Morning. Our dealers keep losing jobs at food and drink packers who still stack trays by hand, so I want us to build a palletizing robot arm with its own gripper. It has to carry 110 kg, gripper included, at 2.4 m. It takes two cases at a time off a conveyor and must be able to hold or release either one alone. Cases weigh up to 30 kg and are 340 to 360 mm wide across the grip, up to 340 mm long and 200 mm high. Many are open-topped trays. They must stay level to half a degree, turn through at least half a turn, and land within 1 mm of the same spot every time. Reckon on one double pick every ten seconds, stacks 1.2 m high with the pallet, and 300° of swing so one robot serves several pallets. If air or power fails, nothing may drop, and we must be able to free a trapped person with the cabinet dead.

It bolts to a concrete floor in at most 1.25 × 0.8 m, plugs included, and weighs no more than 1.2 tonnes. It gets 400 V three-phase, about 4 kW, and air at 6 bar. The drives and stop circuit sit in a cabinet that we buy in. Some customers have grippers of their own, so the tool face must be ISO 9409-1-125-6-M10. Expect card dust, and a hose at the weekend.

We'd sell about 500 a year. It's a mid-priced machine: buyers pay for uptime, but they do compare quotes. We're a heavy-machine shop, so tooling that only pays back over many thousands of pieces is out, and final assembly is a small team with one crane. Dealers do the servicing, so wearing parts have to come off with ordinary tools.

---

**What the cases ask of the arm**

A case needs three movements to reach its place and one turn about the vertical. It never needs to tip, so four driven axes are enough. Two 30 kg cases and a gripper of about 45 kg make 105 kg of the 110 allowed.

The waist stands 260 mm behind the shoulder, which is 742.5 mm high. With a lower arm of 945 mm and an upper arm of 1,025 mm, held at most 155° apart, shoulder and wrist stand 1,923 mm apart. Adding 260 mm and the flange's 220 mm offset gives 2,403 mm of reach.

**Keeping the load level**

A motor could hold the wrist level. The load hangs 220 mm from the wrist pivot, so it would have to hold 110 × 9.81 × 0.22 = 237 N m at rest. A second drive of axis 4's size is rated at 225 N m and would sit at the arm's tip. I use two levelling rods and a triangle at the elbow instead. They form parallelograms with the arms and keep the wrist level without a motor or control.

**Where the elbow's motor sits**

A reducer at the elbow puts at least 51 kg there, which asks 51 × 9.81 × 0.945 = 473 N m more of the shoulder, before its motor is counted. So both arm reducers face each other in the frame's cheeks. The right one turns the lower arm. The left one turns a 400 mm crank, whose rod moves the upper arm's tail.

The rod works hardest with the arms at either limit, 25° or 155° apart: 7,000 / (0.4 × sin 25°) = 41 kN at peak torque. Its fluted shank has about 1,800 mm², so it sees 23 MPa.

**Torque and speed, axis by axis**

Axes 1 to 3 share one 24 N m motor, so dealers stock one spare. Rated torque is motor torque × ratio × 0.8.

- Waist: a hollow reducer of 35.61 behind a 96:24 gear pair gives 142.4 and 2,700 N m rated, 6,000 peak. The planned swing is 110° in 1.3 s, about 4.7 rad/s² if it tops out at 145°/s. At 1.69 m, 110 kg then ask 110 × 1.69² × 4.7 = 1,480 N m, which leaves the rest of the peak for the arm itself.
- Shoulder: ratio 192.75 gives 3,700 N m. I estimate 3,390 N m at rest in the worst position, still to be tested.
- Crank: the same reducer, against an estimated 2,200 N m. At 120°/s its motor turns at 3,855 rpm.
- Flange: 5 N m × 57 × 0.8 = 228 N m, rated at 225. Two cases have about 3.3 kg m²; half a turn in 1.3 s asks 25 N m, plus the gripper's share.

The reducers' main bearings carry whatever bolts to their outputs. The waist gears are hobbed, not ground. Their 0.24 mm of backlash at 120 mm radius shrinks through the reducer to 0.13 mm at full reach.

**Iron where the load runs**

The base, frame, arms, crank, drive rod, triangle, wrist and gearbox covers are ductile iron, sand-cast and then machined. Welded boxes would need many jigs and still need machining at every pivot. At 500 a year, patterns and cores pay, and they give hollow arms with bosses in one piece. In return the shapes need draft, core openings and mostly 3 mm of stock on machined faces.

Only the lower arm's right wall meets its reducer, so that wall is 60 mm thick at the shoulder and thins to 18 mm further out. The upper arm's hollow has 9 mm walls, thicker round the fork. Its fork straddles the lower arm's head on opposed tapered roller bearings, and a spacer ground to measure sets their preload.

The main motors' housings are sawn from an aluminium extrusion. The arm's shafts and journals are turned from 42CrMo4. The cable brackets and the connector box are laser-cut sheet.

**Holding open trays**

Suction has nothing to hold on an open tray, so the gripper squeezes the sides. One fixed plate faces two sliding plates, each with its own cylinder. The rubber faces stand 404 mm apart when open and 304 mm when closed.

A 50 mm cylinder with a 20 mm rod pulls with 990 N at 6 bar. With friction of 0.5 on two faces that holds 990 N; a 30 kg case lifted with 0.5 g asks 441 N, and about 550 N if the waist swings at full speed at 1.69 m as well.

Six hooks per sliding plate then swing under the case's edge. Half a case asks 221 N × 68 mm = 15 N m; the hook cylinder gives 754 N × 30 mm = 22.6 N m. Bistable valves and a non-return inlet keep the grip when the air supply or the power fails. They can't help when a tube on the gripper bursts, and the hooks hold one side only. So each cylinder has a pilot-operated non-return valve at its holding port: at the rod's end of the grip cylinders, which pull, and at the eye's end of the hook cylinders, which push. Air to the other port opens it. The air shut in still holds 990 N against the 550 N asked, so its pressure may sink to 6 × 550 / 990 = 3.3 bar before a case slips. A hand release on each valve lets the cylinder's air out into the open. It frees a trapped person, and must be used to vent the cylinder before service. The air supply must be shut off first, or the bistable valve goes on feeding the cylinder.

**Stops and a dead cabinet**

Polyurethane dampers wait 1° past the ranges of axes 2 and 3. Each takes about 100 kN × 24 mm / 2 = 1.2 kJ. The waist has a soft steel pin that bends in a full-speed crash and is then renewed.

Every motor has a brake that holds without power. Four guarded buttons release the brakes singly from a 24 V rail of their own, which also accepts a rescue supply. The arm must be slung first. With the cabinet dead that supply has to come from outside, so a charged 24 V battery pack of 5 Ah must come with every robot, with its charger and a plug for the power socket; these aren't in the parts list yet. All four brakes take 3 × 26 + 14 = 92 W, so it can hold them off for 24 × 5 / 92 = 1.3 hours.

**Cables through the joints**

An outside loop at the waist would sweep the pallets, so ten lines rise through the hollow reducer. They twist 165° over at least 0.9 m, or 183° per metre, in cable made for 360°. At the shoulder and wrist the lines cross the pivot axis, so they only bend. The gripper's conduit has 0.9 m hanging free, which limits axis 4 to 270° with this gripper.

**Bought parts**

Reducers, motor windings, brakes, resolvers, bearings, seals, cylinders, linear guides, valves and connectors are bought.

**Building and servicing it**

The waist reducer is screwed to the upturned frame. The crane lowers both onto the base, and the last screws go in from below. Arm reducers, lower arm, crank, covers and motors follow, then the upper arm, drive rod, wrist, triangle and levelling rods. The connector box and the gripper come last.

Each motor comes off with four screws. The levelling rods' bearings sit behind caps and circlips.

**Check against the brief**

- 110 kg at 2.4 m: reach met, 2,403 mm. The load is to be tested; the shoulder has only 8% in hand at rest.
- Case sizes: met. The pads open to 404 mm and close to 304 mm, the zones are 376 mm apart, and there is 225 mm of height above the hooks.
- Either case alone: met. Each sliding plate has its own cylinder and valve, and so has its row of hooks.
- Level to 0.5°: estimated at 0.19° without the bearings' own yield; to be tested.
- Half a turn: met, 270°. Swing: met, 330°.
- 1 mm repeatability: the waist gears take 0.13 mm; the whole is to be tested.
- Ten-second cycle: planned at 8.6 s to the lowest layer; higher layers are to be tested.
- 1.2 m stack: met out to 2.1 m. There a case's underside can stand at 1,184 mm, 184 mm above the layer below, so the far row goes down first.
- Nothing drops: provided for when the supply fails and when a tube on the gripper bursts, to be tested. The valves at the cylinders shut in air for 990 N of hold, against 550 N asked; the cylinders must be vented by hand before service.
- A trapped person is freed: not yet met with the cabinet dead, and to be tested. The rescue needs an outside 24 V supply, so a charged battery pack must be added to the parts list. The gripper is let go by hand at its cylinders' valves, once the air supply is shut off.
- Floor space: met, 1,091 × 720 mm with plugs. Eight M24 bolts hold the base; their anchorage in the concrete has to be worked out. Mass: 965 kg by estimate; to be weighed.
- Tool face: met, with six M10 threads on 125 mm, an 80 mm pilot and a 10 mm dowel hole. 4 kW and sealing against dust and hose: to be tested.
- Wearing parts off with ordinary tools: met for motors on four screws, dampers on one stud each, and grip pads, which are scraped off and glued anew; missed for the motors' pressed-in bearings, which need a puller, so a motor with worn bearings is exchanged whole, with the arms slung, because its brake comes off too. In the arms and the triangle a drift can drive the tapered bearings' outer rings out. At the elbow the shoulders are bored to 72 mm and a 32010's ring narrows to 67.8 mm, so (72 − 67.8) / 2 = 2.1 mm of it stands free; at the wrist it is more. But the elbow's journals sit 0.03 mm tight in the fork and need a puller first, so that is missed too; they must get a thread for a jacking screw.
- Price: not costed; castings, machining and bought parts must be priced before release.

Some weak spots stay open. At peak torques I estimate about 140 MPa at the lower arm's root and beside the upper arm's windows, against 145 MPa allowed for cast skin. That is too close for an estimate: both places must be worked out with their notches and fatigue, and made thicker if they fail. The hooks support one side of a case only. They dip 29 mm below it as they swing, so they shut after the lift. Open, they reach 143 mm behind the sliding plate, so that side must face the open part of the layer; buyers have yet to be asked whether their patterns allow it. If a grip slips, the case's other side falls, so the fixed plate must get hooks too, unless tests show that the shut-in air holds alone.

design.py (build123d, millimetres) builds the pieces and their assembly, and ends with product, the parts list, where each made piece names the folder of its shop programs. Its other words: bodies: what moves as one, the first standing still; joins: how the copies of a body hold; joints: a tree, each at 0 in the pose drawn; stops: copies that meet at the end of a range; loops: pins that close a linkage; couples: gears, screws, belts and cables; cables: drawn only; order: each copy with the way it comes from, and how far; show: about six seconds of the product at work; stands: false if it is held, hung or bolted down; mounted: what a wall, door or bench holds; yearly: how many are made in a year; spec: the ratings, loads, sizes and flows of such a product; drives: what moves each axis; tools: tool points with their payload; tolerances: datums, sizes and fits that matter, by piece. Part 1 of 5:

FILE: design.py
"""Four-axis palletizing robot, 110 kg at 2.4 m, with a two-zone clamp for cases.

Links are drawn flat: X runs along the link, Z along its pivots toward the robot's right side.
"""
import math
from functools import cache
from typing import NamedTuple

from build123d import *


# ---------------------------------------------------------------- features and places

COARSE = {3: 0.5, 4: 0.7, 5: 0.8, 6: 1, 8: 1.25, 10: 1.5, 12: 1.75, 16: 2, 20: 2.5}
CLEARANCE = {3: 3.4, 4: 4.5, 5: 5.5, 6: 6.6, 8: 9, 10: 11, 12: 13.5, 16: 17.5, 24: 26}
WIDE_CLEARANCE = {5: 5.8, 6: 7}  # ISO 273 coarse, for holes that an extrusion brings with it
DRAFT, STOCK = 1.5, 3  # of castings
EDGE_BREAK = 0.4  # of cut edges that a hand meets
RIM_BREAK, RIM_OVERRUN = 1, 0.5  # the chamfer round a cast boss's face, and how far past the boss its cutter runs
LEAD_IN, SLIP, PRESS = 0.8, 0.04, 0.03  # chamfer of seats; play and interference, both taken on the shaft
BOND, CAP_OVERSIZE = 0.1, 0.35  # play of bonded seats; rubber on the rim of a sealing cap
CORD, GROOVE_WIDTH, GROOVE_DEPTH = 3, 4, 2.4  # all O-rings
DOWEL, SMALL_DOWEL = (10, 30), (6, 12)  # half of each stands in either piece; the gauge pins that zero the axes have the same diameters
HERE, FLIP = Location(), Rot(180, 0, 0)
BOTH_SIDES = [HERE, FLIP]


class Holes(NamedTuple):
    """Like holes. Z of each place points out of the metal; with a pitch they are tapped to depth."""
    places: list
    d: float
    depth: float
    pitch: float = 0
    blind: bool = False
    sink: tuple = (0, 0)  # counterbore: diameter, depth


class Seat(NamedTuple):
    """Bores with a lead-in, opened from a cored hole, each in a machined face that has `rise` of metal on it.
    `rim` is the diameter of a boss whose edge is chamfered."""
    places: list
    d: float
    depth: float
    cored: float = 0
    face: float = 0
    rise: float = STOCK
    rim: float = 0


class Ring(NamedTuple):
    """A bearing, seal, washer or ring nut."""
    bore: float
    outside: float
    width: float


def tapped(places, d, depth, blind=True, pitch=None):
    return Holes(places, d, depth, pitch or COARSE[d], blind)


def clear(places, d, depth, sink=(0, 0)):
    return Holes(places, CLEARANCE[d], depth, sink=sink)


def dowel_holes(places, size=DOWEL):
    return Holes(places, size[0], size[1] / 2 + 1, blind=True)


def drafted(d, height):
    """The diameter of a cast boss at this height above its foot."""
    return round(d - 2 * height * math.tan(math.radians(DRAFT)), 1)


def up(z):
    return Pos(0, 0, z)


def spots(points, z=0, on=HERE):
    return [on * Pos(x, y, z) for x, y in points]


def grid(dx, dy):
    return [(x * dx / 2, y * dy / 2) for x in ((-1, 1) if dx else (0,)) for y in ((-1, 1) if dy else (0,))]


def polar(length, angle, origin=(0, 0)):
    return origin[0] + length * math.cos(math.radians(angle)), origin[1] + length * math.sin(math.radians(angle))


def bolt_circle(count, d, start=0):
    return [polar(d / 2, start + 360 * k / count) for k in range(count)]


def within(frames, places):
    return [frame * place for frame in frames for place in places]


def heads(holes):
    """Where the heads of the screws in these holes bear."""
    return [place * up(-holes.sink[1]) for place in holes.places]


def radial(angle, radius, z):
    """A place on the side of a round piece."""
    return Rot(0, 0, angle) * Pos(radius, 0, z) * Rot(0, 90, 0)


def link(pivot, angle=0):
    return Pos(pivot[0], 0, pivot[1]) * Rot(90, 0, 0) * Rot(0, 0, angle)


# ---------------------------------------------------------------- skeleton and pose

SHOULDER = (260, 742.5)
LOWER_LENGTH, UPPER_LENGTH, CRANK_LENGTH = 945, 1025, 400
FLANGE_OUT, FLANGE_DOWN = 220, 251.5
REAR_LINK, FRONT_LINK = polar(360, 158), polar(350, 40)  # short sides of the two levelling loops
AXIS_1, AXIS_2, AXIS_3, AXIS_4 = 65, 44, 28, -60
FLANGE_ZERO = 90  # with axis 4 at zero the conduit hangs straight, and the jaws slide in the plane of the arms
RANGE_1, RANGE_2, RANGE_3, RANGE_4 = (-165, 165), (-40, 85), (-20, 120), (-300, 300)

ELBOW = polar(LOWER_LENGTH, 90 - AXIS_2, SHOULDER)
WRIST_PIVOT = polar(UPPER_LENGTH, -AXIS_3, ELBOW)
BASE_AT = Rot(0, 0, -AXIS_1)
SHOULDER_AT, LOWER_AT, CRANK_AT = link(SHOULDER), link(SHOULDER, 90 - AXIS_2), link(SHOULDER, 180 - AXIS_3)
UPPER_AT, TRIANGLE_AT, WRIST_AT = link(ELBOW, -AXIS_3), link(ELBOW), link(WRIST_PIVOT)
DRIVE_ROD_AT = link(polar(CRANK_LENGTH, 180 - AXIS_3, SHOULDER), 90 - AXIS_2)
CHEEKS = [SHOULDER_AT, SHOULDER_AT * Rot(0, 180, 0)]  # right, left; Z points outward
FLANGE_AXIS = Pos(FLANGE_OUT, 0, 0) * Rot(-90, 0, 0)  # in the wrist housing; Z points up
CLAMP_AT = WRIST_AT * FLANGE_AXIS * up(-FLANGE_DOWN) * Rot(0, 0, FLANGE_ZERO + AXIS_4)

# ---------------------------------------------------------------- motors

PILOT_LENGTH, SPIGOT_LENGTH, COVER_WALL, MOTOR_STOCK, MOTOR_PLAY = 10, 4, 5, 2, 0.07
SHAFT_SHOULDER = -PILOT_LENGTH - 3  # it keeps the gear's hub clear of the seal
CENTRING, CENTRING_PLAY = 2.5, 0.02  # spigots of the brake in the end shield, and of the resolver in the brake
MOTOR_COVER_PLAY = 0.2
RESOLVER, RESOLVER_ROTOR, RESOLVER_FLANGE = Ring(21, 37, 20), Ring(12, 20, 18), Ring(21, 52, 3)
RESOLVER_SCREWS = grid(44, 0)
# The stator is shrunk in against a step, and is still tight 80 K above the room. Its windings stay 3.5 to 4 mm off the case.
STATOR_STEP, WINDING_GAP = 2.5, 3.5
# The front bearing locates the shaft, tight in its seat and behind a circlip. The rear one slides: a wave spring preloads both,
# and an O-ring keeps its outer ring from creeping.
FRONT_BEARING_Z, CLIP_PLAY = -1, 0.15
WAVE_SPRING_ROOM, WAVE_SPRING_STRIP, WAVE_SPRING_SQUEEZE, WAVES = 2.4, 0.5, 0.4, 3
PLUG_THREAD, PLUG_PITCH, PLUG_KNEE, PLUG_LENGTH, PLUG_FLANGE = 20, 1.5, 22, 48, 3
PLUG_GAP, PLUG_PAD = 36, (76, 2)  # pad: width, height as milled


class Plug(NamedTuple):
    """An angled connector on a square flange."""
    thread: int
    flange: float
    hole: float

    @property
    def screws(self):
        return grid(self.flange - 6, self.flange - 6)


POWER_PLUG, SIGNAL_PLUG = Plug(23, 36, 20), Plug(17, 30, 14)  # of two sizes, so that neither takes the other's lead


class Motor(NamedTuple):
    """A servomotor, its case closed with flange sealant. Its mounting face lies at z = 0, and its shaft points to -z."""
    flange: float
    corner: float
    plate: float
    pilot: float
    bolt: int
    bolt_circle: float
    body: float
    cut: float
    bore: float
    shrink: float  # the stator's interference
    winding: float  # length of an end winding
    tube: float
    shield: float
    cover: float
    tie: int
    tie_circle: float
    shaft: float
    nose: float
    key: tuple  # width, height, length, depth in the shaft
    end_screw: int
    front: Ring
    front_press: float
    clip: Ring
    rear: Ring
    seal: Ring
    rotor: Ring
    brake: Ring
    brake_press: float
    brake_screw: int

    @property
    def throat(self):
        """The housing's bore before the stator."""
        return self.bore - 2 * STATOR_STEP

    @property
    def stack_z(self):
        return self.plate + (self.tube - self.rotor.width) / 2

    @property
    def shield_z(self):
        return self.plate + self.tube

    @property
    def cover_z(self):
        return self.shield_z + self.shield

    @property
    def brake_z(self):
        return self.cover_z + SPIGOT_LENGTH

    @property
    def resolver_z(self):
        return self.brake_z + self.brake.width

    @property
    def bolts(self):
        return bolt_circle(4, self.bolt_circle, 45)

    @property
    def ties(self):
        return bolt_circle(4, self.tie_circle, 45)

    @property
    def brake_screws(self):
        return bolt_circle(3, self.brake.outside - 14, 60)

    @property
    def lead_way(self):
        """Where the winding's leads pass the end shield and the brake."""
        return self.brake.outside / 2 - 6, -PLUG_GAP / 2

    @property
    def key_at(self):
        return Pos(self.shaft / 2 - self.key[3], 0, (SHAFT_SHOULDER - self.nose) / 2) * Rot(0, 90, 0)

    @property
    def keyway_top(self):
        return self.shaft / 2 - self.key[3] + self.key[1] + 0.3

    @property
    def shield_bore(self):
        return self.rear.outside - 8

    @property
    def plug_pad(self):
        return radial(0, self.body / 2 + PLUG_PAD[1], SPIGOT_LENGTH + self.brake.width + 2)

    @property
    def plugs(self):
        """Power and signal plug on the cover, their outlets toward the flange."""
        return dict(zip((POWER_PLUG, SIGNAL_PLUG), spots(grid(0, PLUG_GAP), on=self.plug_pad)))

    @property
    def plug_screws(self):
        return [screw for plug, place in self.plugs.items() for screw in spots(plug.screws, on=place)]


MAIN = Motor(flange=180, corner=14, plate=20, pilot=100, bolt=12, bolt_circle=215, body=170, cut=35, bore=150, shrink=0.2, winding=19,
             tube=164, shield=16, cover=70, tie=6, tie_circle=170, shaft=32, nose=50, key=(10, 8, 28, 5), end_screw=8,
             front=Ring(35, 72, 17), front_press=0.05, clip=Ring(64, 75, 2.5), rear=Ring(25, 52, 15), seal=Ring(35, 52, 7),
             rotor=Ring(42, 86, 110), brake=Ring(22, 130, 36), brake_press=0.05, brake_screw=5)
SMALL = Motor(flange=115, corner=18, plate=14, pilot=70, bolt=8, bolt_circle=130, body=108, cut=27, bore=88, shrink=0.12, winding=12,
              tube=100, shield=12, cover=59, tie=5, tie_circle=101, shaft=19, nose=40, key=(6, 6, 20, 3.5), end_screw=6,
              front=Ring(20, 47, 14), front_press=0.035, clip=Ring(41, 49.5, 1.75), rear=Ring(17, 40, 12), seal=Ring(20, 35, 7),
              rotor=Ring(25, 52, 60), brake=Ring(15, 76, 27), brake_press=0.03, brake_screw=4)

# ---------------------------------------------------------------- reducers

RECESS, PILOT_PLAY = 5, 0.16  # of the pilots that take a reducer
SEAT_POSITION = 0.04  # the zone for such a pilot and for the dowel hole beside it


class Reducer(NamedTuple):
    """A cycloidal reducer. Its output face lies at z = 0, and its motor toward +z."""
    ratio: float
    case: tuple  # from, to
    flange: tuple  # from, to
    rim: float
    body: float
    pilot: float
    carrier: float
    length: float
    bearing: Ring
    seal: Ring
    hollow: list  # steps of the carrier's bore
    case_holes: Holes
    carrier_holes: Holes
    ways: list  # the carrier's dowel hole and oil ways
    face_ring: tuple  # the O-ring in its face: place, bore
    keepers: tuple = ()  # more holes in the case

    @property
    def bearings_z(self):
        return self.case[0] + self.seal.width + 5, self.length - 5 - self.bearing.width


WAIST_CASE_BOLTS, WAIST_CARRIER_BOLTS = bolt_circle(16, 408, 11.25), bolt_circle(12, 240)
ARM_CASE_BOLTS, ARM_CARRIER_BOLTS = bolt_circle(16, 304), bolt_circle(9, 170)
WRIST_CASE_BOLTS, WRIST_CARRIER_BOLTS = bolt_circle(8, 175, 22.5), bolt_circle(6, 100, 15)
WAIST_DOWEL, ARM_DOWEL, WRIST_DOWEL = [polar(120, 15)], [polar(85, 20)], [polar(50, 225)]
DRAIN, DRAIN_R, DRAIN_ANGLE, SUMP_Z = 10, 140, 165, 36  # the waist's oil leaves from under its lower main bearing
DRAIN_AT = Pos(*polar(DRAIN_R, DRAIN_ANGLE))
ARM_KEEPERS = clear([Rot(0, 0, 11.25) * place for place in spots(ARM_CASE_BOLTS[::4], 117)], 10, 25, (17, 11))
WAIST_GEAR = Reducer(35.61, (18, 176), (103, 168), 432, 370, 380, 330, 168, Ring(300, 356, 24), Ring(330, 356, 14),
                     [(90, 70), (184, 82), (172, 168)], clear(spots(WAIST_CASE_BOLTS, on=up(103) * FLIP), 12, 65, (32, 30)),
                     tapped(spots(WAIST_CARRIER_BOLTS, on=FLIP), 16, 30),
                     [dowel_holes(within(spots(WAIST_DOWEL), [FLIP])), Holes([DRAIN_AT * FLIP], DRAIN, SUMP_Z + 6),
                      Holes([radial(DRAIN_ANGLE, DRAIN_R + 30, SUMP_Z)], 6, 30)], (DRAIN_AT, 16))
ARM_GEAR = Reducer(192.75, (10, 125), (92, 117), 325, 284, 284, 245, 125, Ring(215, 268, 22), Ring(245, 268, 12),
                   [(0, 36), (52, 125)], clear(spots(ARM_CASE_BOLTS, 117), 12, 25),
                   clear(spots(ARM_CARRIER_BOLTS, 125), 16, 125, (26, 19)),
                   [Holes(spots(ARM_DOWEL, 125), DOWEL[0], 125, sink=(12, 105))], (HERE, 210), (ARM_KEEPERS,))
WRIST_GEAR = Reducer(57, (8, 76), (30, 50), 190, 160, 160, 128, 76, Ring(116, 146, 13), Ring(128, 146, 9),
                     [(DRAIN, 26), (34, 76)], clear(spots(WRIST_CASE_BOLTS, on=up(30) * FLIP), 8, 20),
                     tapped(within(spots(WRIST_CARRIER_BOLTS), [FLIP]), 8, 15),
                     [dowel_holes(within(spots(WRIST_DOWEL), [FLIP]), SMALL_DOWEL)], (HERE, 16))
INPUT_HUB = SHAFT_SHOULDER - 1  # an input gear is screwed against the end of its motor's shaft, and stays clear of the shoulder
ARM_INPUT, WRIST_INPUT = [(30, -58), (50, INPUT_HUB)], [(20, -46), (32, INPUT_HUB)]
ARM_INPUT_END, WRIST_INPUT_END = -100, -64
CARRIER_WASHER = Ring(16.9, 24, 2.3)  # hardened, and drawn flat
ADAPTER_WASHER = Ring(6.7, 11, 1)  # it seals a screw whose head lies in oil
OIL_THREAD, OIL_PITCH, WRIST_OIL_THREAD, WRIST_OIL_PITCH, TAPER_PLUGS = 16, 1.5, 10, 1, {16: 10, 10: 8}  # thread: length

# ---------------------------------------------------------------- base

BASE_HALF, BASE_ARM, BASE_WAIST, BASE_SLOPE = 360, 168, (262, 186), 6
BASE_PARTING, BASE_TOP, BASE_WALL, BASE_ROOF = 8, 188, 19, 24  # deep enough for the connector box behind it
FOOT_FROM, FOOT_TO, FOOT_CORNER, FOOT_TOP = 150, 352, 95, 35
NECK_D, NECK_TOP, NECK_ROOM, NECK_FLOOR = 356, 262, 296, 215
NECK_COLLAR = (372, 220)  # diameter, top
WAIST_Z = NECK_TOP - RECESS
BLOCK_R, SIDE_BLOCK, STOP_LUG = 268, (92, 104, 320), (96, 76, 366)  # radial, across, top
LUG_RIB = (24, 70)  # under the stop lug: thick, deep
RANGE_PADS, RANGE_PAD = [a for a in range(18, 360, 18) if abs(a % 180 - 90) > 18], (44, 46, 6)  # seats for range blocks
BOX_FACE, BOX_PAD, CABLE_DOOR = 362, (300, 176), (190, 90)
BOX_AXIS = 96
BOX_WALL_AT = Location(Plane((-BOX_FACE, 0, BOX_AXIS), x_dir=(0, -1, 0), z_dir=(-1, 0, 0)))
BOX_BOLTS = grid(250, 110)
ANCHORS = Holes(spots(grid(470, 620) + grid(620, 470), FOOT_TOP - 2), CLEARANCE[24], FOOT_TOP)
ANCHOR_WASHER = Ring(25, 44, 4)
ANCHOR_BOLT = (24, ANCHORS.places[0].position.Z + ANCHOR_WASHER.width)  # what lies in the floor plate or the stand is left off
ANCHOR_FACES = Seat(ANCHORS.places, 0, 0, face=48, rise=2)
GUIDE_HOLES = Holes(spots([(-280, -280), (280, 280)], on=FLIP), 25, 16, blind=True)  # for the floor's two sleeves
BASE_FIXTURE = Holes(spots(grid(500, 500), FOOT_TOP), 9, FOOT_TOP + STOCK)
BASE_SEAT = Seat([up(NECK_TOP)], WAIST_GEAR.carrier, RECESS, 86, NECK_D + 4)
TUBE_SEAT = Seat([up(WAIST_Z)], 100, 6, BASE_SEAT.cored)
NECK_FACES = Seat(spots(WAIST_CARRIER_BOLTS, on=up(NECK_FLOOR + 2) * FLIP), 0, 0, face=30, rise=2)
NECK_HOLES, NECK_DOWEL = clear(spots(WAIST_CARRIER_BOLTS, WAIST_Z), 16, WAIST_Z - NECK_FLOOR), dowel_holes(spots(WAIST_DOWEL, WAIST_Z))
DRAIN_Z = (NECK_FLOOR + WAIST_Z) / 2
DRAIN_TAP = tapped([radial(DRAIN_ANGLE, NECK_D / 2 + 1, DRAIN_Z)], OIL_THREAD, 14, pitch=OIL_PITCH)
DRAIN_WAYS = [Holes([DRAIN_AT * up(WAIST_Z)], DRAIN, WAIST_Z - DRAIN_Z, blind=True),
              Holes(DRAIN_TAP.places, DRAIN + 2, NECK_D / 2 - DRAIN_R + 8, blind=True)]
BASE_ZERO = dowel_holes([Pos(BLOCK_R, 0, STOP_LUG[2])])  # at zero, a gauge pin through the deck enters the stop lug
LIFTING_TAPS = tapped(spots(grid(600, 220), BASE_TOP), 20, BASE_ROOF, False)  # for the fork-lift pockets
BOX_TAPS = tapped(spots(BOX_BOLTS, on=BOX_WALL_AT), 8, 14)
BASE_EARTH, EARTH_WINDOW = (117, 0), 26  # the base's earth screw, on bare metal, is reached through the box's wall
EARTH_TAP = tapped(spots([BASE_EARTH], on=BOX_WALL_AT), 5, 10)

# ---------------------------------------------------------------- connector box

SHEET, PANEL, BOX_CORNER = 2, 4, 5
GASKET, RUBBER, FOAM = 2, 2.5, 3  # squeezed, and as cut
LANE_R, GROMMET_PITCH = 28, 22  # the harness lies on a circle in the waist, and in two rows in the entry frame
ENTRY, ENTRY_HOLE, ENTRY_SCREWS = (147, 58, 17), (112, 46), grid(130, 32)  # the plugs pass the hole, and the split frame shuts it
TOOL_LANE, SIGNAL_LANE, POWER_LANE, AIR_LANE = -144, -108, -72, -36  # the four lines that go on to the wrist
HARNESS = {0: 13, 36: 8, 72: 13, 108: 8, 144: 8, 180: 13,  # angle on that circle: diameter
           TOOL_LANE: 18, AIR_LANE: 12, POWER_LANE: 11, SIGNAL_LANE: 8}
BOX_LENGTH, BOX_WIDTH, BOX_HEIGHT, BOX_LIP = 277, 300, 164, 24
BOX_AT = BASE_AT * Pos(-BOX_FACE - GASKET - BOX_LENGTH / 2, 0, BOX_AXIS - BOX_HEIGHT / 2)
BOX_FRONT, BOX_REAR = (Location(Plane((x, 0, BOX_HEIGHT / 2), x_dir=(0, -1, 0), z_dir=(-1, 0, 0)))
                       for x in (BOX_LENGTH / 2 - SHEET, -BOX_LENGTH / 2))
LID_AT, PANEL_AT = BOX_AT * up(BOX_HEIGHT + GASKET), BOX_AT * BOX_REAR * up(GASKET)
LID_SIZE, LID_SCREWS = (BOX_LENGTH, BOX_WIDTH + 2 * BOX_LIP), grid(236, 326) + grid(0, 326)
BUTTONS, EARTH_TAB_AT = [(-20, y) for y in (-105, -75, -45, -15)], LID_AT * Pos(-70, -125) * FLIP
PANEL_SIZE, PANEL_DOOR, PANEL_SCREWS = (280, 140), (230, 96), grid(256, 116)
POWER_SOCKET_AT, POWER_SOCKET_HOLE, POWER_SOCKET_SCREWS = Pos(40, 8, PANEL), (112, 36), grid(130, 32)
PANEL_PLUGS = [(-55, 24), (-90, 24), (-72, -28)]  # measuring signals, tool signals, air
BOARD_SIZE, BOARD_HOLES, BOARD, STANDOFF = (110, 80), grid(100, 70), 1.6, 12
BRAKE_BOARD_AT, MEASURING_BOARD_AT, BATTERY_AT = Pos(10, -100), Pos(10, 100), Pos(-90, 105)
BRAKE_PLUGS = {"supply": (-47, 14), "brakes": (-47, -14), "buttons": [(x, 32) for x in (-21, -3, 15, 33)]}
MEASURING_PLUGS = {"supply": (-47, -16), "battery": (-47, 14), "resolvers": [(x, -32) for x in (-30, -10, 10, 30)]}
BATTERY_SIZE, BATTERY_HOLES = (34, 52, 20), grid(0, 64)
EARTHS_AT = spots([(-95, y) for y in (-72, -124, -98)])  # one screw each for the leads from the socket, the lid and the base
EARTH_LUG, EARTH_BARREL, EARTH_WASHER = Ring(5.3, 10, 1), (8.5, 6, 12), Ring(5.3, 10, 1)  # barrel: from the screw, diameter, height
BOX_SPACER = Ring(9, 16, GASKET)  # the box is screwed down on steel, not on its gasket
STANDOFFS = within([BRAKE_BOARD_AT, MEASURING_BOARD_AT], spots(BOARD_HOLES)) + spots(BATTERY_HOLES, on=BATTERY_AT)
CLINCH_HOLE, STANDOFF_HOLE, BUTTON_HOLE, BUTTON_THREAD, BUTTON_DEPTH = 6.4, 4.2, 12.5, 12, 20
BUTTON_GUARD, GUARD_FLOOR = Ring(20, 25, 15), 2  # only a finger reaches the button in it

# ---------------------------------------------------------------- waist gearing

# The thin wheel is hardened at its teeth only, so it stays round. The teeth are not ground, and have more backlash
MODULE, WHEEL_TEETH, PINION_TEETH, BACKLASH = 2.5, 96, 24, 0.12
WHEEL_Z, WHEEL_WIDTH, WHEEL_BORE, WHEEL_BOLTS = 446, 18, 120, bolt_circle(6, 148)
WHEEL_HOLES = clear(spots(WHEEL_BOLTS, WHEEL_WIDTH), 8, WHEEL_WIDTH, (15, 9))
PINION_END, PINION_WIDTH, PINION_HUB, PINION_WASHER = -MAIN.nose - 1, 20, 48, Ring(8.5, 40, 4)
TUBE, TUBE_SEAL = Ring(80, 90, 233), Ring(90, 110, 12)
TUBE_Z, TUBE_GROOVE = WAIST_Z - TUBE_SEAT.depth, 20
LINER, LINER_Z = Ring(75, TUBE.bore, 280), NECK_FLOOR - 8  # it stands out at both ends, so the harness touches no metal

# ---------------------------------------------------------------- frame

RING_D, RING_Z, RING_TOP = 440, WAIST_Z + WAIST_GEAR.flange[1], 460
DECK_Z, DECK_TOP, CHAMBER_D, CHAMBER_TOP, MOTOR_PAD_TOP = 440, 485, 372, 468, 496
DECK = [(-284, -42, 30), (-40, -234, 120), (335, -234, 10), (335, 234, 10), (-160, 238, 25), (-284, 42, 30)]
CHEEK_IN, CHEEK_PARTING, CHEEK_OUT, CHEEK_EDGE = 198, 214, 245, 13
CHEEK_FRONT = [(92, -306, 30), (272, 198, 190)]
RIGHT_CHEEK = [(-228, -306, 16), *CHEEK_FRONT, (-285, 198, 110), (-399, 140, 44), (-228, -45, 190)]
LEFT_CHEEK = [(-196, -306, 16), *CHEEK_FRONT, (-196, 198, 190)]
CHEEK_RING_D, CHEEK_RING_IN = 360, 148
CHEEK_FILLET, DECK_EDGE = 20, 5  # round the foot of each cheek and its rib, and along the deck's top
CHEEK_RIB, CHEEK_RIB_IN = [(30, -290, 8), (72, -290, 8), (150, -70, 8), (100, -70, 8)], 160
CHEEK_SLOT_AT, CHEEK_SLOT = (-42, -212), (96, 44)
CHEEK_POCKET_AT, CHEEK_POCKET = SHOULDER_AT * radial(8, 195, 221), (58, 22, 10)  # in the right cheek's front edge
HUB_FACE = 108
CASE_FACE, COVER_FACE = (HUB_FACE + z for z in ARM_GEAR.flange)
WAIST_MOTOR_AT = Pos(*polar(MODULE * (WHEEL_TEETH + PINION_TEETH) / 2, 112.5), MOTOR_PAD_TOP)
# A damper takes 1.2 kJ in 24 mm, with 100 kN. From full speed and with full load, axis 2 stops at 93.3 degrees and axis 3 at 126.9,
# each about a degree before anything else would meet
BUFFER_BLOCK, BUFFER_Y, BUFFER_Z, BUFFER, BUFFER_STUD = (60, 82, 595), 98, 556, (80, 55), (12, 16)
OVERTRAVEL = 1  # degree from the end of a range to its damper
# The waist's stop pin is soft, and is renewed after a crash: 4 kJ bend it by 35 degrees below its collar, with 110 kN at most.
STOP_R, STOP_BOSS, STOP_BOSS_Z = 254, 92, (429, 501)
STOP_PIN_AT, STOP_PIN, STOP_COLLAR = Pos(-STOP_R, 0, STOP_BOSS_Z[0]) * FLIP, (44, 105), (62, 4)
STOP_SHANK, STOP_CONE, STOP_GROOVE = (56, STOP_BOSS_Z[1] - STOP_BOSS_Z[0]), 12, (52, 12)
STOP_SLEEVE = Ring(STOP_PIN[0], STOP_SHANK[0], STOP_PIN[1] - STOP_CONE)
STOP_SCREW = (10, (STOP_BOSS - STOP_GROOVE[0]) // 2)
STOP_SCREW_TAP = tapped([STOP_PIN_AT * radial(180, STOP_BOSS / 2, -STOP_SHANK[1] / 2)], *STOP_SCREW, False)
CASE_SEAT = Seat([up(RING_Z) * FLIP], WAIST_GEAR.pilot, 10, CHAMBER_D, RING_D + 4, rim=RING_D)
TUBE_SEAL_SEAT = Seat([up(CHAMBER_TOP) * FLIP], TUBE_SEAL.outside, TUBE_SEAL.width, 96)
STOP_PIN_SEAT = Seat([STOP_PIN_AT], STOP_SHANK[0], STOP_SHANK[1] + 1, STOP_SHANK[0] - 2 * STOCK, STOP_COLLAR[0] + 3, 2)
WAIST_MOTOR_SEAT = Seat([WAIST_MOTOR_AT], MAIN.pilot, MOTOR_PAD_TOP - CHAMBER_TOP + 1, MAIN.pilot - 2 * STOCK)
CHEEK_SEATS = Seat(within(CHEEKS, [up(CASE_FACE)]), ARM_GEAR.body, 28, ARM_GEAR.body - 2 * STOCK, 332)
CHEEK_MOUTH, CHEEK_THROAT = 344, 290
CASE_TAPS = tapped(spots(WAIST_CASE_BOLTS, on=CASE_SEAT.places[0]), 12, 23)
WAIST_MOTOR_TAPS = tapped(spots(MAIN.bolts, on=WAIST_MOTOR_AT), MAIN.bolt, 18)
CHEEK_TAPS = tapped(within(CHEEK_SEATS.places, spots(ARM_CASE_BOLTS)), 12, 25)
KEEPER_TAPS = tapped(within(CHEEK_SEATS.places, [up(-ARM_GEAR.flange[1]) * place for place in ARM_KEEPERS.places]), 10, 20)
DECK_CLAMP_R, DECK_BOSS = 195, (36, 14)
DECK_CLAMP_TAPS = tapped([Rot(0, 0, angle) * Pos(DECK_CLAMP_R, 0, DECK_TOP + DECK_BOSS[1]) for angle in (-45, 45)], 8, 12)
# With axes 1 to 3 at zero, gauge pins pass the deck and the cheeks, and enter the base and the rear lugs of lower arm and crank
ZERO_MARKS = [Pos(-196, -36), Pos(-168, -104) * FLIP]
FRAME_ZEROS = [Holes([Pos(BLOCK_R, 0, DECK_Z) * FLIP], DOWEL[0], DECK_TOP - DECK_Z),
               Holes([SHOULDER_AT * mark * up(CHEEK_OUT) for mark in ZERO_MARKS], DOWEL[0], CHEEK_OUT - CHEEK_IN)]
BUFFER_TAPS = tapped([Pos(SHOULDER[0], y, BUFFER_Z) * Rot(0, a, 0) * up(BUFFER_BLOCK[0] / 2)
                      for y in (-BUFFER_Y, BUFFER_Y) for a in (90, -90)], BUFFER_STUD[0], BUFFER_STUD[1] + 3)
WAIST_OIL = tapped(spots([(-110, -110), (40, -140)], DECK_TOP), OIL_THREAD, DECK_TOP - CHAMBER_TOP, False, OIL_PITCH)
DECK_SIDE = Location(Plane((*DECK[0][:2], (RING_TOP + DECK_TOP) / 2), x_dir=(244, -192, 0), z_dir=(-192, -244, 0)))
DECK_TAPS = tapped(spots([(45, 0), (190, 0)], on=DECK_SIDE), 12, 15)  # for the user's equipment; they stop short of the oil
DECK_FIXTURE = Holes(spots([(312, -105), (312, 105), (-225, 85), (-238, -52)], DECK_TOP), 9, DECK_TOP - DECK_Z)
CHEEK_FIXTURE = Holes([SHOULDER_AT * Pos(x, -205) * side * up(CHEEK_OUT) for x in (-150, 40) for side in BOTH_SIDES], 9, 50)

# The lines to the wrist cross the shoulder's axis, where they only bend. A steel guide on the deck keeps them off the crank,
# and a saddle grips them on either side of the axis
BRACKET = 4  # sheet of the guide and of all brackets
GUIDE_Z, GUIDE_HEAD, GUIDE_FOOT, GUIDE_PAD = 22, 208, (68, 50), (64, 40)  # foot and pad: along the deck, across
GUIDE_PAD_AT = Pos(104, -54, DECK_TOP + DECK_BOSS[1])
GUIDE_TAPS = tapped(spots([(-20, -4), (10, -4)], on=GUIDE_PAD_AT), 8, 14)
SADDLE, SADDLE_GRIP, SADDLE_EAR = 12, 0.4, 16  # thick; how much it squeezes a line; room for a screw at each end


class Saddle(NamedTuple):
    """It lies on y = 0, and its lines run along Z."""
    lines: dict  # lane: x
    height: float

    @property
    def ends(self):
        edges = [x + side * HARNESS[lane] / 2 for lane, x in self.lines.items() for side in (-1, 1)]
        return min(edges) - SADDLE_EAR, max(edges) + SADDLE_EAR

    @property
    def holes(self):
        return clear([Pos(x + side * SADDLE_EAR / 2, self.height) * Rot(-90, 0, 0) for x, side in zip(self.ends, (1, -1))], 5, self.height)

    def feet(self, place):
        return [place * hole * up(-self.height) for hole in self.holes.places]


ARM_SADDLE = Saddle({SIGNAL_LANE: 5, POWER_LANE: -7.5, AIR_LANE: -22}, 20)
FRAME_SADDLE = Saddle({TOOL_LANE: 21, **ARM_SADDLE.lines}, 26)
LYING = Rot(0, 90, 0) * Rot(0, 0, 90)  # a saddle on a face, its lines along X
FRAME_SADDLE_AT = Rot(0, 0, 58) * Pos(-152, 0, GUIDE_Z + BRACKET) * LYING
# Between the saddles the lines lie in a bow, at least 10 mm longer than the saddles ever stand apart.
BOW_AT = Rot(0, 0, 50) * Pos(-14, 32, GUIDE_Z + BRACKET + 4) * LYING
FRAME_SADDLE_TAPS = tapped(FRAME_SADDLE.feet(FRAME_SADDLE_AT), 5, BRACKET, False)

# Gearbox cover: its joint face lies at z = 0.
COVER_D, COVER_RIM, COVER_BOSS, COVER_TOP = 337, 25, 276, 40
COVER_RECESS = Seat([FLIP], ARM_GEAR.pilot, 9, ARM_GEAR.pilot - 2 * STOCK, COVER_D + 4, rim=drafted(COVER_D, STOCK))
COVER_SEAT = Seat([up(COVER_TOP)], MAIN.pilot, 31, MAIN.pilot - 2 * STOCK, COVER_BOSS + 4, rim=drafted(COVER_BOSS, COVER_TOP - COVER_RIM))
COVER_HOLES = clear(spots(ARM_CASE_BOLTS, COVER_RIM), 12, COVER_RIM, (22, 2))
COVER_TAPS = tapped(spots(MAIN.bolts, COVER_TOP), MAIN.bolt, 18)
COVER_OIL = tapped(spots(grid(0, 228), COVER_TOP), OIL_THREAD, 30, False, OIL_PITCH)
COVERS_AT = within(CHEEKS, [up(COVER_FACE)])
ARM_CASES_AT = within(CHEEKS, [up(HUB_FACE)])
ARM_CARRIERS_AT = [LOWER_AT * up(HUB_FACE), CRANK_AT * FLIP * up(HUB_FACE)]
MOTORS_AT = [WAIST_MOTOR_AT * Rot(0, 0, 90), *within(COVERS_AT, [up(COVER_TOP) * Rot(0, 0, -90)])]

# ---------------------------------------------------------------- pivots

# All three rods hang on self-aligning bearings. Thrust washers beside their eyes let them roll by less than a degree.
ROD_THRUST, FORK_THRUST, THRUST_PLAY = Ring(32, 54, 1.5), Ring(42.4, 86, 2), 0.3
EYE_D, EYE_FROM, EYE_TO, EYE_SOCKET = 78, ROD_THRUST.width + THRUST_PLAY, 48, 35  # from the boss's face; the socket's floor from the axis
ROD_D, ROD_WALL = 32, 4
ROD_BEARING, ROD_BEARING_Z, ROD_CLIP, ROD_CAP = Ring(25, 52, 18), 13, Ring(45, 55, 2), Ring(48, 52, 7)
PIN_D, PIN_COLLAR, PIN_SPIGOT, PIN_WASHER = 25, 32, 16, Ring(10.5, 32, 6)  # collar and washer cover the 30.6 abutment of a 22205
ROD_SEAL = Ring(PIN_COLLAR, 42, 4)
EYE_MIDDLE = ROD_BEARING_Z + ROD_BEARING.width / 2  # the tube points at the middle of the self-aligning bearing
REAR_PIN_FACE, HORN_FACE, PIN_BOSS = 266, 126, 46
FRONT_PIN_FACE = HORN_FACE + 2 * EYE_MIDDLE
FRAME_PIN = SHOULDER_AT * Pos(*REAR_LINK, REAR_PIN_FACE)
TRIANGLE_PINS = [Pos(*REAR_LINK, REAR_PIN_FACE), Pos(*FRONT_LINK, FRONT_PIN_FACE) * FLIP]
HORN_PIN = Pos(*FRONT_LINK, HORN_FACE)
ROD_ENDS_AT = [FRAME_PIN * Rot(0, 0, 90 - AXIS_2), TRIANGLE_AT * TRIANGLE_PINS[0] * Rot(0, 0, 270 - AXIS_2),
               TRIANGLE_AT * TRIANGLE_PINS[1] * Rot(0, 0, AXIS_3), WRIST_AT * HORN_PIN * Rot(0, 0, 180 - AXIS_3)]
ROD_IN_EYE = Pos(EYE_SOCKET, 0, EYE_MIDDLE) * Rot(0, 90, 0)


def pin_seats(places):
    return Seat(places, PIN_D, PIN_SPIGOT + 1, face=PIN_BOSS + 4)


def pin_taps(places):
    return tapped(within(places, [up(-PIN_SPIGOT - 1)]), 10, 19)


class Pivot(NamedTuple):
    """A headed shaft and a cup, drawn together through a fork by one screw. Sizes from the middle plane."""
    rings: float
    fork: float
    head: float
    rim: float
    sunk: float
    end: float
    gap: float  # between the shaft's end and the cup's floor
    lift: float = 0  # of the cup's head off the fork

    @property
    def top(self):
        return self.fork + self.lift + self.rim


PIVOT_D, PIVOT_JOURNAL, CUP_PRESS = 42, 35, 0.05  # the cups of tapered bearings sit tight
DRIVE_PIVOT, WRIST_SHAFT = Pivot(14, 43, 60, 4, 0, 34, 1), Pivot(48, 96, 72, 6, 13, 76, 1, 0.5)
# At the wrist, shims fill the gap to 0.05 less than is measured without play, which preloads the tapered bearings.
# The shaft's head is screwed to the left ear, and the cup floats in the right one.
WRIST_SHIM = Ring(25, PIVOT_JOURNAL - 0.2, WRIST_SHAFT.gap)
SHAFT_HEAD_TAPS = tapped(spots(bolt_circle(4, 58, 45), WRIST_SHAFT.fork, FLIP), 6, 13)
SHAFT_HEAD_HOLES = clear(within(SHAFT_HEAD_TAPS.places, [up(WRIST_SHAFT.rim)]), 6, WRIST_SHAFT.rim)
DRIVE_BEARING, DRIVE_CLIP = Ring(PIVOT_JOURNAL, 72, 28), Ring(64, 75, 2.5)
WRIST_BEARING, WRIST_SEAL = Ring(PIVOT_JOURNAL, 62, 18), Ring(PIVOT_D, 62, 7)
DRIVE_EYE_D, DRIVE_EYE_HALF, DRIVE_EYE_CORE = 104, 20, 62
DRIVE_PIVOTS_AT = [DRIVE_ROD_AT, DRIVE_ROD_AT * Pos(LOWER_LENGTH, 0)]


def drive_eye_seats(x):
    """The bearing's seat and the back face of the eye in which the drive rod turns."""
    return [Seat([Pos(x, 0) * side * up(DRIVE_EYE_HALF)], d, DRIVE_EYE_HALF + DRIVE_PIVOT.rings, DRIVE_EYE_CORE, DRIVE_EYE_D + 4,
                 rim=drafted(DRIVE_EYE_D, DRIVE_EYE_HALF)) for side, d in zip(BOTH_SIDES, (DRIVE_BEARING.outside, 0))]


def datum_bore(seat, length):
    """The shoulder between two tapered bearings. It is bored with the first seat, and the second seat is set true to it."""
    return Holes(seat.places[:1], seat.cored + 4, length)


ELBOW_CORE = 68
ELBOW_BEARING, ELBOW_SEAL, ELBOW_BEARING_Z = Ring(50, 80, 20), Ring(58, 80, 8), 50
HEAD_D, HEAD_HALF, EAR_IN, EAR_FACE, EAR_OUT = 132, 80, 84, 124, 128
JOURNAL_D, JOURNAL_START, JOURNAL_END, JOURNAL_TIP, JOURNAL_POCKET = 75, ELBOW_BEARING_Z + 3, 138, 224, (36, 26)
# Both journals stop on the spacer, which bears the tie rod's pull. It is ground to 0.05 less than is measured without play,
# which preloads the tapered bearings. The ring nuts are run up to the fork last.
ELBOW_SPACER = Ring(20, ELBOW_BEARING.bore - 0.1, 2 * JOURNAL_START)
RING_NUT, TRIANGLE_NUT, ELBOW_CAP, TRIANGLE_CAP = Ring(70, 92, 12), Ring(45, 65, 10), Ring(104, 110, 22), Ring(76, 80, 12)
TIE_ROD_D, TIE_WASHER, TIE_NUT = 16, Ring(17, 30, 3), 19.6
TIE_ROD_ENDS = (-JOURNAL_END - 1, JOURNAL_TIP + 1)
TIE_NUTS_AT = [UPPER_AT * side * up(end - JOURNAL_POCKET[1]) for side, end in zip(BOTH_SIDES, (JOURNAL_TIP, JOURNAL_END))]

# ---------------------------------------------------------------- lower arm, crank and drive rod

# Rows: along the link, its two edges across, its two sides along the pivots, corner radius.
LOWER_ROWS = [(0, -126, 88, -76, 104, 26), (135, -143, 68, -78, 104, 28), (270, -135, 58, -78, 98, 28),
              (405, -121, 55, -77, 88, 28), (540, -108, 55, -75, 80, 28), (675, -96, 56, -74, 75, 28),
              (810, -82, 58, -73, 73, 28), (945, -58, 58, -72, 72, 26)]
LOWER_WALL, LOWER_ROOM_END = 18, 872
ROOT_WALLS = (62, 60, 40, 22)  # the right wall alone joins the hub, and thickens toward it; by rows
DRUM_D, DRUM_IN, DRUM_OUT, ARCH_D, ARCH_LIP, ARCH_FILLET = 270, 48, HUB_FACE + RECESS, 288, (140, 50), 20
LUG_FACE, LUG_Z, LINK_ZEROS = BUFFER_BLOCK[0] / 2 + BUFFER[1], (84, 112), (90, 180)
LUG = [(LUG_FACE, -60, 8), (LUG_FACE, -215, 8), (140, -180, 40), (202, -102, 40), (116, 50, 8)]  # as it meets the front damper
LOWER_LUGS, CRANK_LUGS = ([Rot(0, 0, end + way * OVERTRAVEL - zero) for end, way in zip(limits, (-1, 1))]
                          for limits, zero in zip((RANGE_2, RANGE_3), LINK_ZEROS))  # rear, front
BACK_WINDOW_X, BACK_WINDOW, SIDE_WINDOW_AT, SIDE_WINDOW = 790, (100, 56), (535, -26), (190, 66)
# Two dampers on the arm's back keep the arms 24.2 to 155.8 degrees apart: the crank's eye meets one, the upper arm's eye the other.
# The loaded upper arm, falling from level, squeezes one by 28 mm or 4.4 degrees; iron would meet iron after 5.
BACK, BACK_TOP, ARM_BUFFER_GAP = Rot(-90, 0, 0), 57, 200
BACK_PADS = [(215, 70, 36, -20, 74), (524, BACK_TOP, 400, -46, 52), (904, 63, 36, -20, 68)]  # milled: middle, top, length, two sides
ARM_BUFFER_TAPS = tapped(spots(grid(ARM_BUFFER_GAP, 0), on=Pos(LOWER_LENGTH / 2, BACK_TOP) * BACK), BUFFER_STUD[0], LOWER_WALL + 4, False)
HARNESS_PAD_AT, ELBOW_PAD_AT = (Pos(x, top, side - 18) * BACK for x, top, _, _, side in BACK_PADS[::2])  # beside the drive rod's way
# The guard is a fence between the tool cable and the drive rod's fork; two plug-in ties hold the cable to it.
GUARD_AT, GUARD_LENGTH, GUARD_FOOT, GUARD_HEIGHTS = Pos(590, BACK_TOP, 56) * BACK, 260, 36, (40, 20)
GUARD_SCREWS, GUARD_TIES, GUARD_TIE = [(x, 24) for x in (-95, 95)], [(x, 13) for x in (-100, 70)], 6.5
ARM_SADDLE_AT, SADDLE_PAD = Pos(122, -28, DRUM_IN - 6) * FLIP * Rot(0, 0, 180) * LYING, (26, 96, 16)
LOWER_CLAMP_AT, CLAMP_BOSS = Pos(*SIDE_WINDOW_AT, 54) * FLIP, 36  # inside, behind the window
FRONT_BOSS_AT, FRONT_BOSS = Pos(892, -80) * Rot(90, 0, 0), 50
HUB_SEAT = Seat([up(DRUM_OUT)], ARM_GEAR.carrier, RECESS, 130, DRUM_D + 4)
HUB_TAPS = tapped(spots(ARM_CARRIER_BOLTS, HUB_FACE), 16, 27.5)
HUB_DOWEL = dowel_holes(spots(ARM_DOWEL, HUB_FACE))
LOWER_ZERO, CRANK_ZERO = (dowel_holes([Rot(0, 0, -zero) * mark * up(LUG_Z[1])]) for zero, mark in zip(LINK_ZEROS, ZERO_MARKS))
HEAD_SEATS = Seat([Pos(LOWER_LENGTH, 0) * side * up(HEAD_HALF) for side in BOTH_SIDES], ELBOW_BEARING.outside - CUP_PRESS,
                  HEAD_HALF - ELBOW_BEARING_Z, ELBOW_CORE, HEAD_D + 4, rim=drafted(HEAD_D, HEAD_HALF))
HEAD_DATUM = datum_bore(HEAD_SEATS, 2 * HEAD_HALF)
GUARD_TAPS = tapped(spots(GUARD_SCREWS, on=GUARD_AT), 6, 12)
HARNESS_TAP = tapped([HARNESS_PAD_AT, ELBOW_PAD_AT, LOWER_CLAMP_AT], 8, 12)
ARM_SADDLE_TAPS = tapped(ARM_SADDLE.feet(ARM_SADDLE_AT), 5, 12)
FRONT_BOSS_TAP = tapped([FRONT_BOSS_AT], 16, 24)  # for a lifting eye
SIDE_PAD_AT, SIDE_PAD = (310, -12), (72, 60, 101)
SIDE_PAD_TAPS = tapped(spots(grid(48, 36), on=Pos(*SIDE_PAD_AT, SIDE_PAD[2])), 8, 14)  # for the user's equipment
LOWER_FIXTURE = Holes([Pos(*p) * side * up(SIDE_PAD[2]) for p in (SIDE_PAD_AT, (800, -12)) for side in BOTH_SIDES], 9, 52)

# The arm is bent back to clear the lower arm, and the neck is slim to clear the drive rod, while a damper is squeezed
CRANK_ARM = [(74, 55, 6), (CRANK_LENGTH, -48, 6), (CRANK_LENGTH + 12, 46, 6), (110, 145, 80), (-34, 84, 6)]
CRANK_GUSSET, GUSSET_Z = [(68, 63, 6), (250, 6, 20), (335, 64, 12), (110, 138, 74), (-20, 84, 6)], -40
CRANK_HALF, CRANK_NECK, CRANK_CUP, CRANK_FLOOR = 18, 200, 160, 68
CRANK_FILLET = 25  # where the arm and its gusset leave the neck
CRANK_RIM = Seat([up(CRANK_HALF + 1)], 0, 0, CRANK_CUP - 4, CRANK_NECK + 4, 4)  # milled, beside the harness guide
CRANK_SEAT = HUB_SEAT._replace(places=[FLIP * up(DRUM_OUT)])
CRANK_TAPS, CRANK_DOWEL = (holes._replace(places=within([FLIP], holes.places)) for holes in (HUB_TAPS, HUB_DOWEL))
CRANK_FIXTURE = Holes(spots([(245, 42), (320, 12)], CRANK_HALF), 9, CRANK_HALF - GUSSET_Z)

FORK = [(-46, -52, 44), (178, -29, 14), (178, 29, 14), (-46, 52, 44)]
FORK_HALF, FORK_GAP, FORK_DEPTH, FORK_BOSS = 41, 24, 148, 66
FORK_PAD, FORK_FACE = FORK_THRUST.outside + 2, DRIVE_EYE_HALF + FORK_THRUST.width + THRUST_PLAY  # milled for the thrust washers
SHANK, NECK = (54, 44), (160, 250, 37)  # across and thick; from, to, half width at the fork
FLUTE = (400, 24, 9)
FORK_SEATS = Seat([Pos(x, 0) * side * up(DRIVE_PIVOT.fork) for x in (0, LOWER_LENGTH) for side in BOTH_SIDES],
                  PIVOT_D, DRIVE_PIVOT.fork - FORK_FACE + STOCK + 1, PIVOT_D - 2 * STOCK, FORK_BOSS + 4,
                  rim=drafted(FORK_BOSS + 2, DRIVE_PIVOT.fork))

# ---------------------------------------------------------------- upper arm and triangle

# Rows: along the link, its two edges across, half its width, corner radius.
UPPER_ROWS = [(-400, -34, 36, 16, 10), (-300, 18, 134, 21, 14), (-200, 68, 226, 45, 18), (-100, 104, 270, 61, 20),
              (0, 116, 273, 65, 20), (100, 117, 264, 65, 20), (200, 114, 254, 63, 20), (300, 107, 243, 61, 20),
              (400, 96, 229, 59, 20), (500, 81, 212, 57, 20), (600, 63, 191, 55, 19), (700, 42, 163, 53, 18),
              (805, 17, 125, 51, 18), (910, -12, 85, 50, 18), (1020, -45, 47, 48, 18)]
YOKE_ROWS = [(-180, 104, 172, 36), (-90, 40, 184, 102), (0, -6, 190, 123), (90, 24, 186, 118), (180, 62, 178, 96),
             (270, 92, 170, 70), (360, 110, 158, 44)]
FORK_SLOT = [(-122, -120, 0), (196, -120, 0), (196, 142, 36), (-122, 142, 36)]
FORK_FILLET = 30  # at the roots of the fork's ears

TAIL_WEB, TAIL_WEB_HALF = [((-CRANK_LENGTH, 0), 50), ((-290, 52), 24)], 14  # it fills the corner under the tail's eye
UPPER_WALL, UPPER_ROOM = 9, (-285, 968)
UPPER_WINDOWS = [((92, 208), -3, (140, 56)), ((410, 160), -8, (210, 56))]
CABLE_WINDOW = ((734, 93), -16, (100, 46))  # in the left wall
INNER_CLAMP_AT, OUTER_CLAMP_AT = Pos(565, 134, -32) * Rot(0, 0, -12), Pos(880, 46, -80) * Rot(0, 0, -18) * FLIP
UPPER_CLAMP_TAPS = [tapped([INNER_CLAMP_AT * FLIP * up(25)], 8, 25, False), tapped([OUTER_CLAMP_AT], 8, 12)]
USER_TAPS = tapped(within([Pos(560, 135, 57) * Rot(0, 0, -12), Pos(861, 53, 52) * Rot(0, 0, -17)], spots(grid(0, 36))), 8, 13, False)
TIP_D, TIP_HALF = 104, 56
EAR_SEATS = Seat(within(BOTH_SIDES, [up(EAR_FACE)]), JOURNAL_D, EAR_FACE - EAR_IN + 1, JOURNAL_D - 2 * STOCK)  # bored in line
CAP_SEATS = Seat(within(BOTH_SIDES, [up(EAR_OUT)]), ELBOW_CAP.outside, EAR_OUT - EAR_FACE, EAR_SEATS.cored)
TIP_SEATS = Seat([Pos(UPPER_LENGTH, 0) * side * up(TIP_HALF) for side in BOTH_SIDES], WRIST_BEARING.outside - CUP_PRESS,
                 TIP_HALF - WRIST_SHAFT.rings + WRIST_BEARING.width, 52, TIP_D + 4, rim=drafted(TIP_D, TIP_HALF))
TIP_DATUM = datum_bore(TIP_SEATS, 2 * TIP_HALF)
LIFTING_LUG_AT, LIFTING_LUG = (-332, 126), (48, 10)  # diameter, half its thickness
LIFTING_EYE = Holes(spots([LIFTING_LUG_AT], LIFTING_LUG[1]), 20, 2 * LIFTING_LUG[1])
UPPER_FIXTURE = Holes([Pos(*p) * side * up(66) for p in ((-120, 190), (235, 205), (822, 65)) for side in BOTH_SIDES],
                      9, 28)

TRIANGLE = [((0, 0), 40), (FRONT_LINK, 30), (REAR_LINK, 33)]  # its corners' centres and radii
WEB_Z, WEB_PARTING, TRIANGLE_HUB, TRIANGLE_HUB_Z = (192, 208), 200, 116, (146, 240)
TRIANGLE_PAD, TRIANGLE_PAD_Z = 78, (184, 220)
# The rods pull on either side of the web, so ribs on its inner face join the hub and both pins
RIB_Z, TOP_RIB_UP = FRONT_PIN_FACE + 4, 12  # two of them stay clear of the front rod's eye; the top one passes above the slot
# Ribs: ends, width, inner and outer crest, draft.
TRIANGLE_RIBS = [([(0, 0), FRONT_LINK], 30, (RIB_Z, WEB_Z[1] + 9), 20),
                 ([(0, 0), REAR_LINK], 18, (152, WEB_PARTING), 3),
                 ([(x, y + TOP_RIB_UP) for x, y in (REAR_LINK, FRONT_LINK)], 18, (RIB_Z, WEB_PARTING), 3)]
TRIANGLE_SLOT_AT, TRIANGLE_SLOT = (-34, 150), (82, 36)
TRIANGLE_BEARINGS_Z = (156, 190)
TRIANGLE_SEATS = [Seat([place], ELBOW_BEARING.outside - CUP_PRESS, depth, ELBOW_CORE, TRIANGLE_HUB + 4,
                       rim=drafted(TRIANGLE_HUB, abs(place.position.Z - WEB_PARTING))) for place, depth in (
    (up(TRIANGLE_HUB_Z[1]), TRIANGLE_HUB_Z[1] - TRIANGLE_BEARINGS_Z[1]),
    (up(TRIANGLE_HUB_Z[0]) * FLIP, TRIANGLE_BEARINGS_Z[0] + ELBOW_BEARING.width - TRIANGLE_HUB_Z[0]))]
TRIANGLE_DATUM = datum_bore(TRIANGLE_SEATS[1], TRIANGLE_HUB_Z[1] - TRIANGLE_HUB_Z[0])
# The front pin's thread runs through its pad, where a short screw shuts it.
PAD_TAP = pin_taps(TRIANGLE_PINS[1:])._replace(depth=TRIANGLE_PAD_Z[1] - FRONT_PIN_FACE - PIN_SPIGOT - 1, blind=False)
TRIANGLE_FIXTURE = Holes(spots([(-200, 115), (130, 190)], WEB_Z[1]), 9, WEB_Z[1] - WEB_Z[0])

# ---------------------------------------------------------------- wrist and hose guides

SIDE_Z, SIDE_PARTING, SIDE_EDGE = (62, 92), 72, 9
WRIST_EAR = [(102, -12, 22), (-4, 66, 45), (-66, -6, 45), (130, -142, 60)]
RIGHT_SIDE = [*WRIST_EAR, (268, -142, 14), (262, -30, 200), (322, 262, 40), (238, 276, 40)]
LEFT_SIDE = [*WRIST_EAR, (284, -142, 14), (284, -14, 16)]
EAR_BOSS, HORN_RIB, HORN_RIB_TOP = 74, [((200, -18), 16), ((242, 172), 12)], 97
BARREL_D, BARREL_Z, WRIST_MOTOR_Z, MOTOR_DOOR = 210, (-180, -107), -127, (121, 21)
WRIST_GEAR_Z = BARREL_Z[0] - WRIST_GEAR.flange[1]
BARREL_SEAT = Seat([FLANGE_AXIS * up(BARREL_Z[0]) * FLIP], WRIST_GEAR.pilot, WRIST_MOTOR_Z - BARREL_Z[0],
                   WRIST_GEAR.pilot - 2 * STOCK, BARREL_D + 4, rim=BARREL_D)
BARREL_FLOOR = Seat([FLANGE_AXIS * up(WRIST_MOTOR_Z) * FLIP], 0, 0, MOTOR_DOOR[0], BARREL_SEAT.cored)
BARREL_TAPS = tapped(spots(WRIST_CASE_BOLTS, on=BARREL_SEAT.places[0]), 8, 17)
# Oil goes in at the front until it shows at the rear, and leaves through the middle of the tool disc
BARREL_OIL = tapped([FLANGE_AXIS * radial(angle, BARREL_D / 2, -150) for angle in (0, 180)], WRIST_OIL_THREAD, 11, pitch=WRIST_OIL_PITCH)
BARREL_WAYS = Holes(BARREL_OIL.places, 8, (BARREL_D - WRIST_GEAR.pilot) / 2 + 1)
BARREL_ZERO = dowel_holes([FLANGE_AXIS * radial(0, BARREL_D / 2, -169)], SMALL_DOWEL)  # a two-pin gauge joins it to the disc's
WRIST_CLAMP_TAP = tapped([Pos(48, -56, -SIDE_Z[1]) * Rot(0, 0, -60) * FLIP], 8, 12)
# Two more holders keep the air hose and the tool cable close to the barrel, inside all that turns with the clamp
BARREL_CLAMP_TAPS = tapped([FLANGE_AXIS * radial(angle, BARREL_D / 2 + 2, z) * Rot(0, 0, 90 + rise)
                            for angle, z, rise in ((198, -152, 0), (258, -144, 14))], 8, 12)
ADAPTER, ADAPTER_BOLTS = 20, bolt_circle(4, 142)
FLOOR_TAPS = tapped(spots(ADAPTER_BOLTS, on=BARREL_FLOOR.places[0]), 6, 12)
ADAPTER_HOLES = clear(spots(ADAPTER_BOLTS, on=up(-ADAPTER) * FLIP), 6, ADAPTER, (12, ADAPTER_WASHER.width))
ADAPTER_TAPS = tapped(spots(SMALL.bolts), SMALL.bolt, 12.5)
WRIST_EAR_SEATS = Seat(within(BOTH_SIDES, [up(WRIST_SHAFT.fork)]), PIVOT_D, WRIST_SHAFT.fork - SIDE_Z[0] + 1,
                       PIVOT_D - 2 * STOCK, EAR_BOSS + 4, rim=drafted(EAR_BOSS, WRIST_SHAFT.fork - SIDE_PARTING))  # reamed in line
WRIST_FIXTURE = Holes([Pos(*p) * side * up(SIDE_Z[1]) for p in ((72, -45), (185, -70)) for side in BOTH_SIDES], 9, 31)
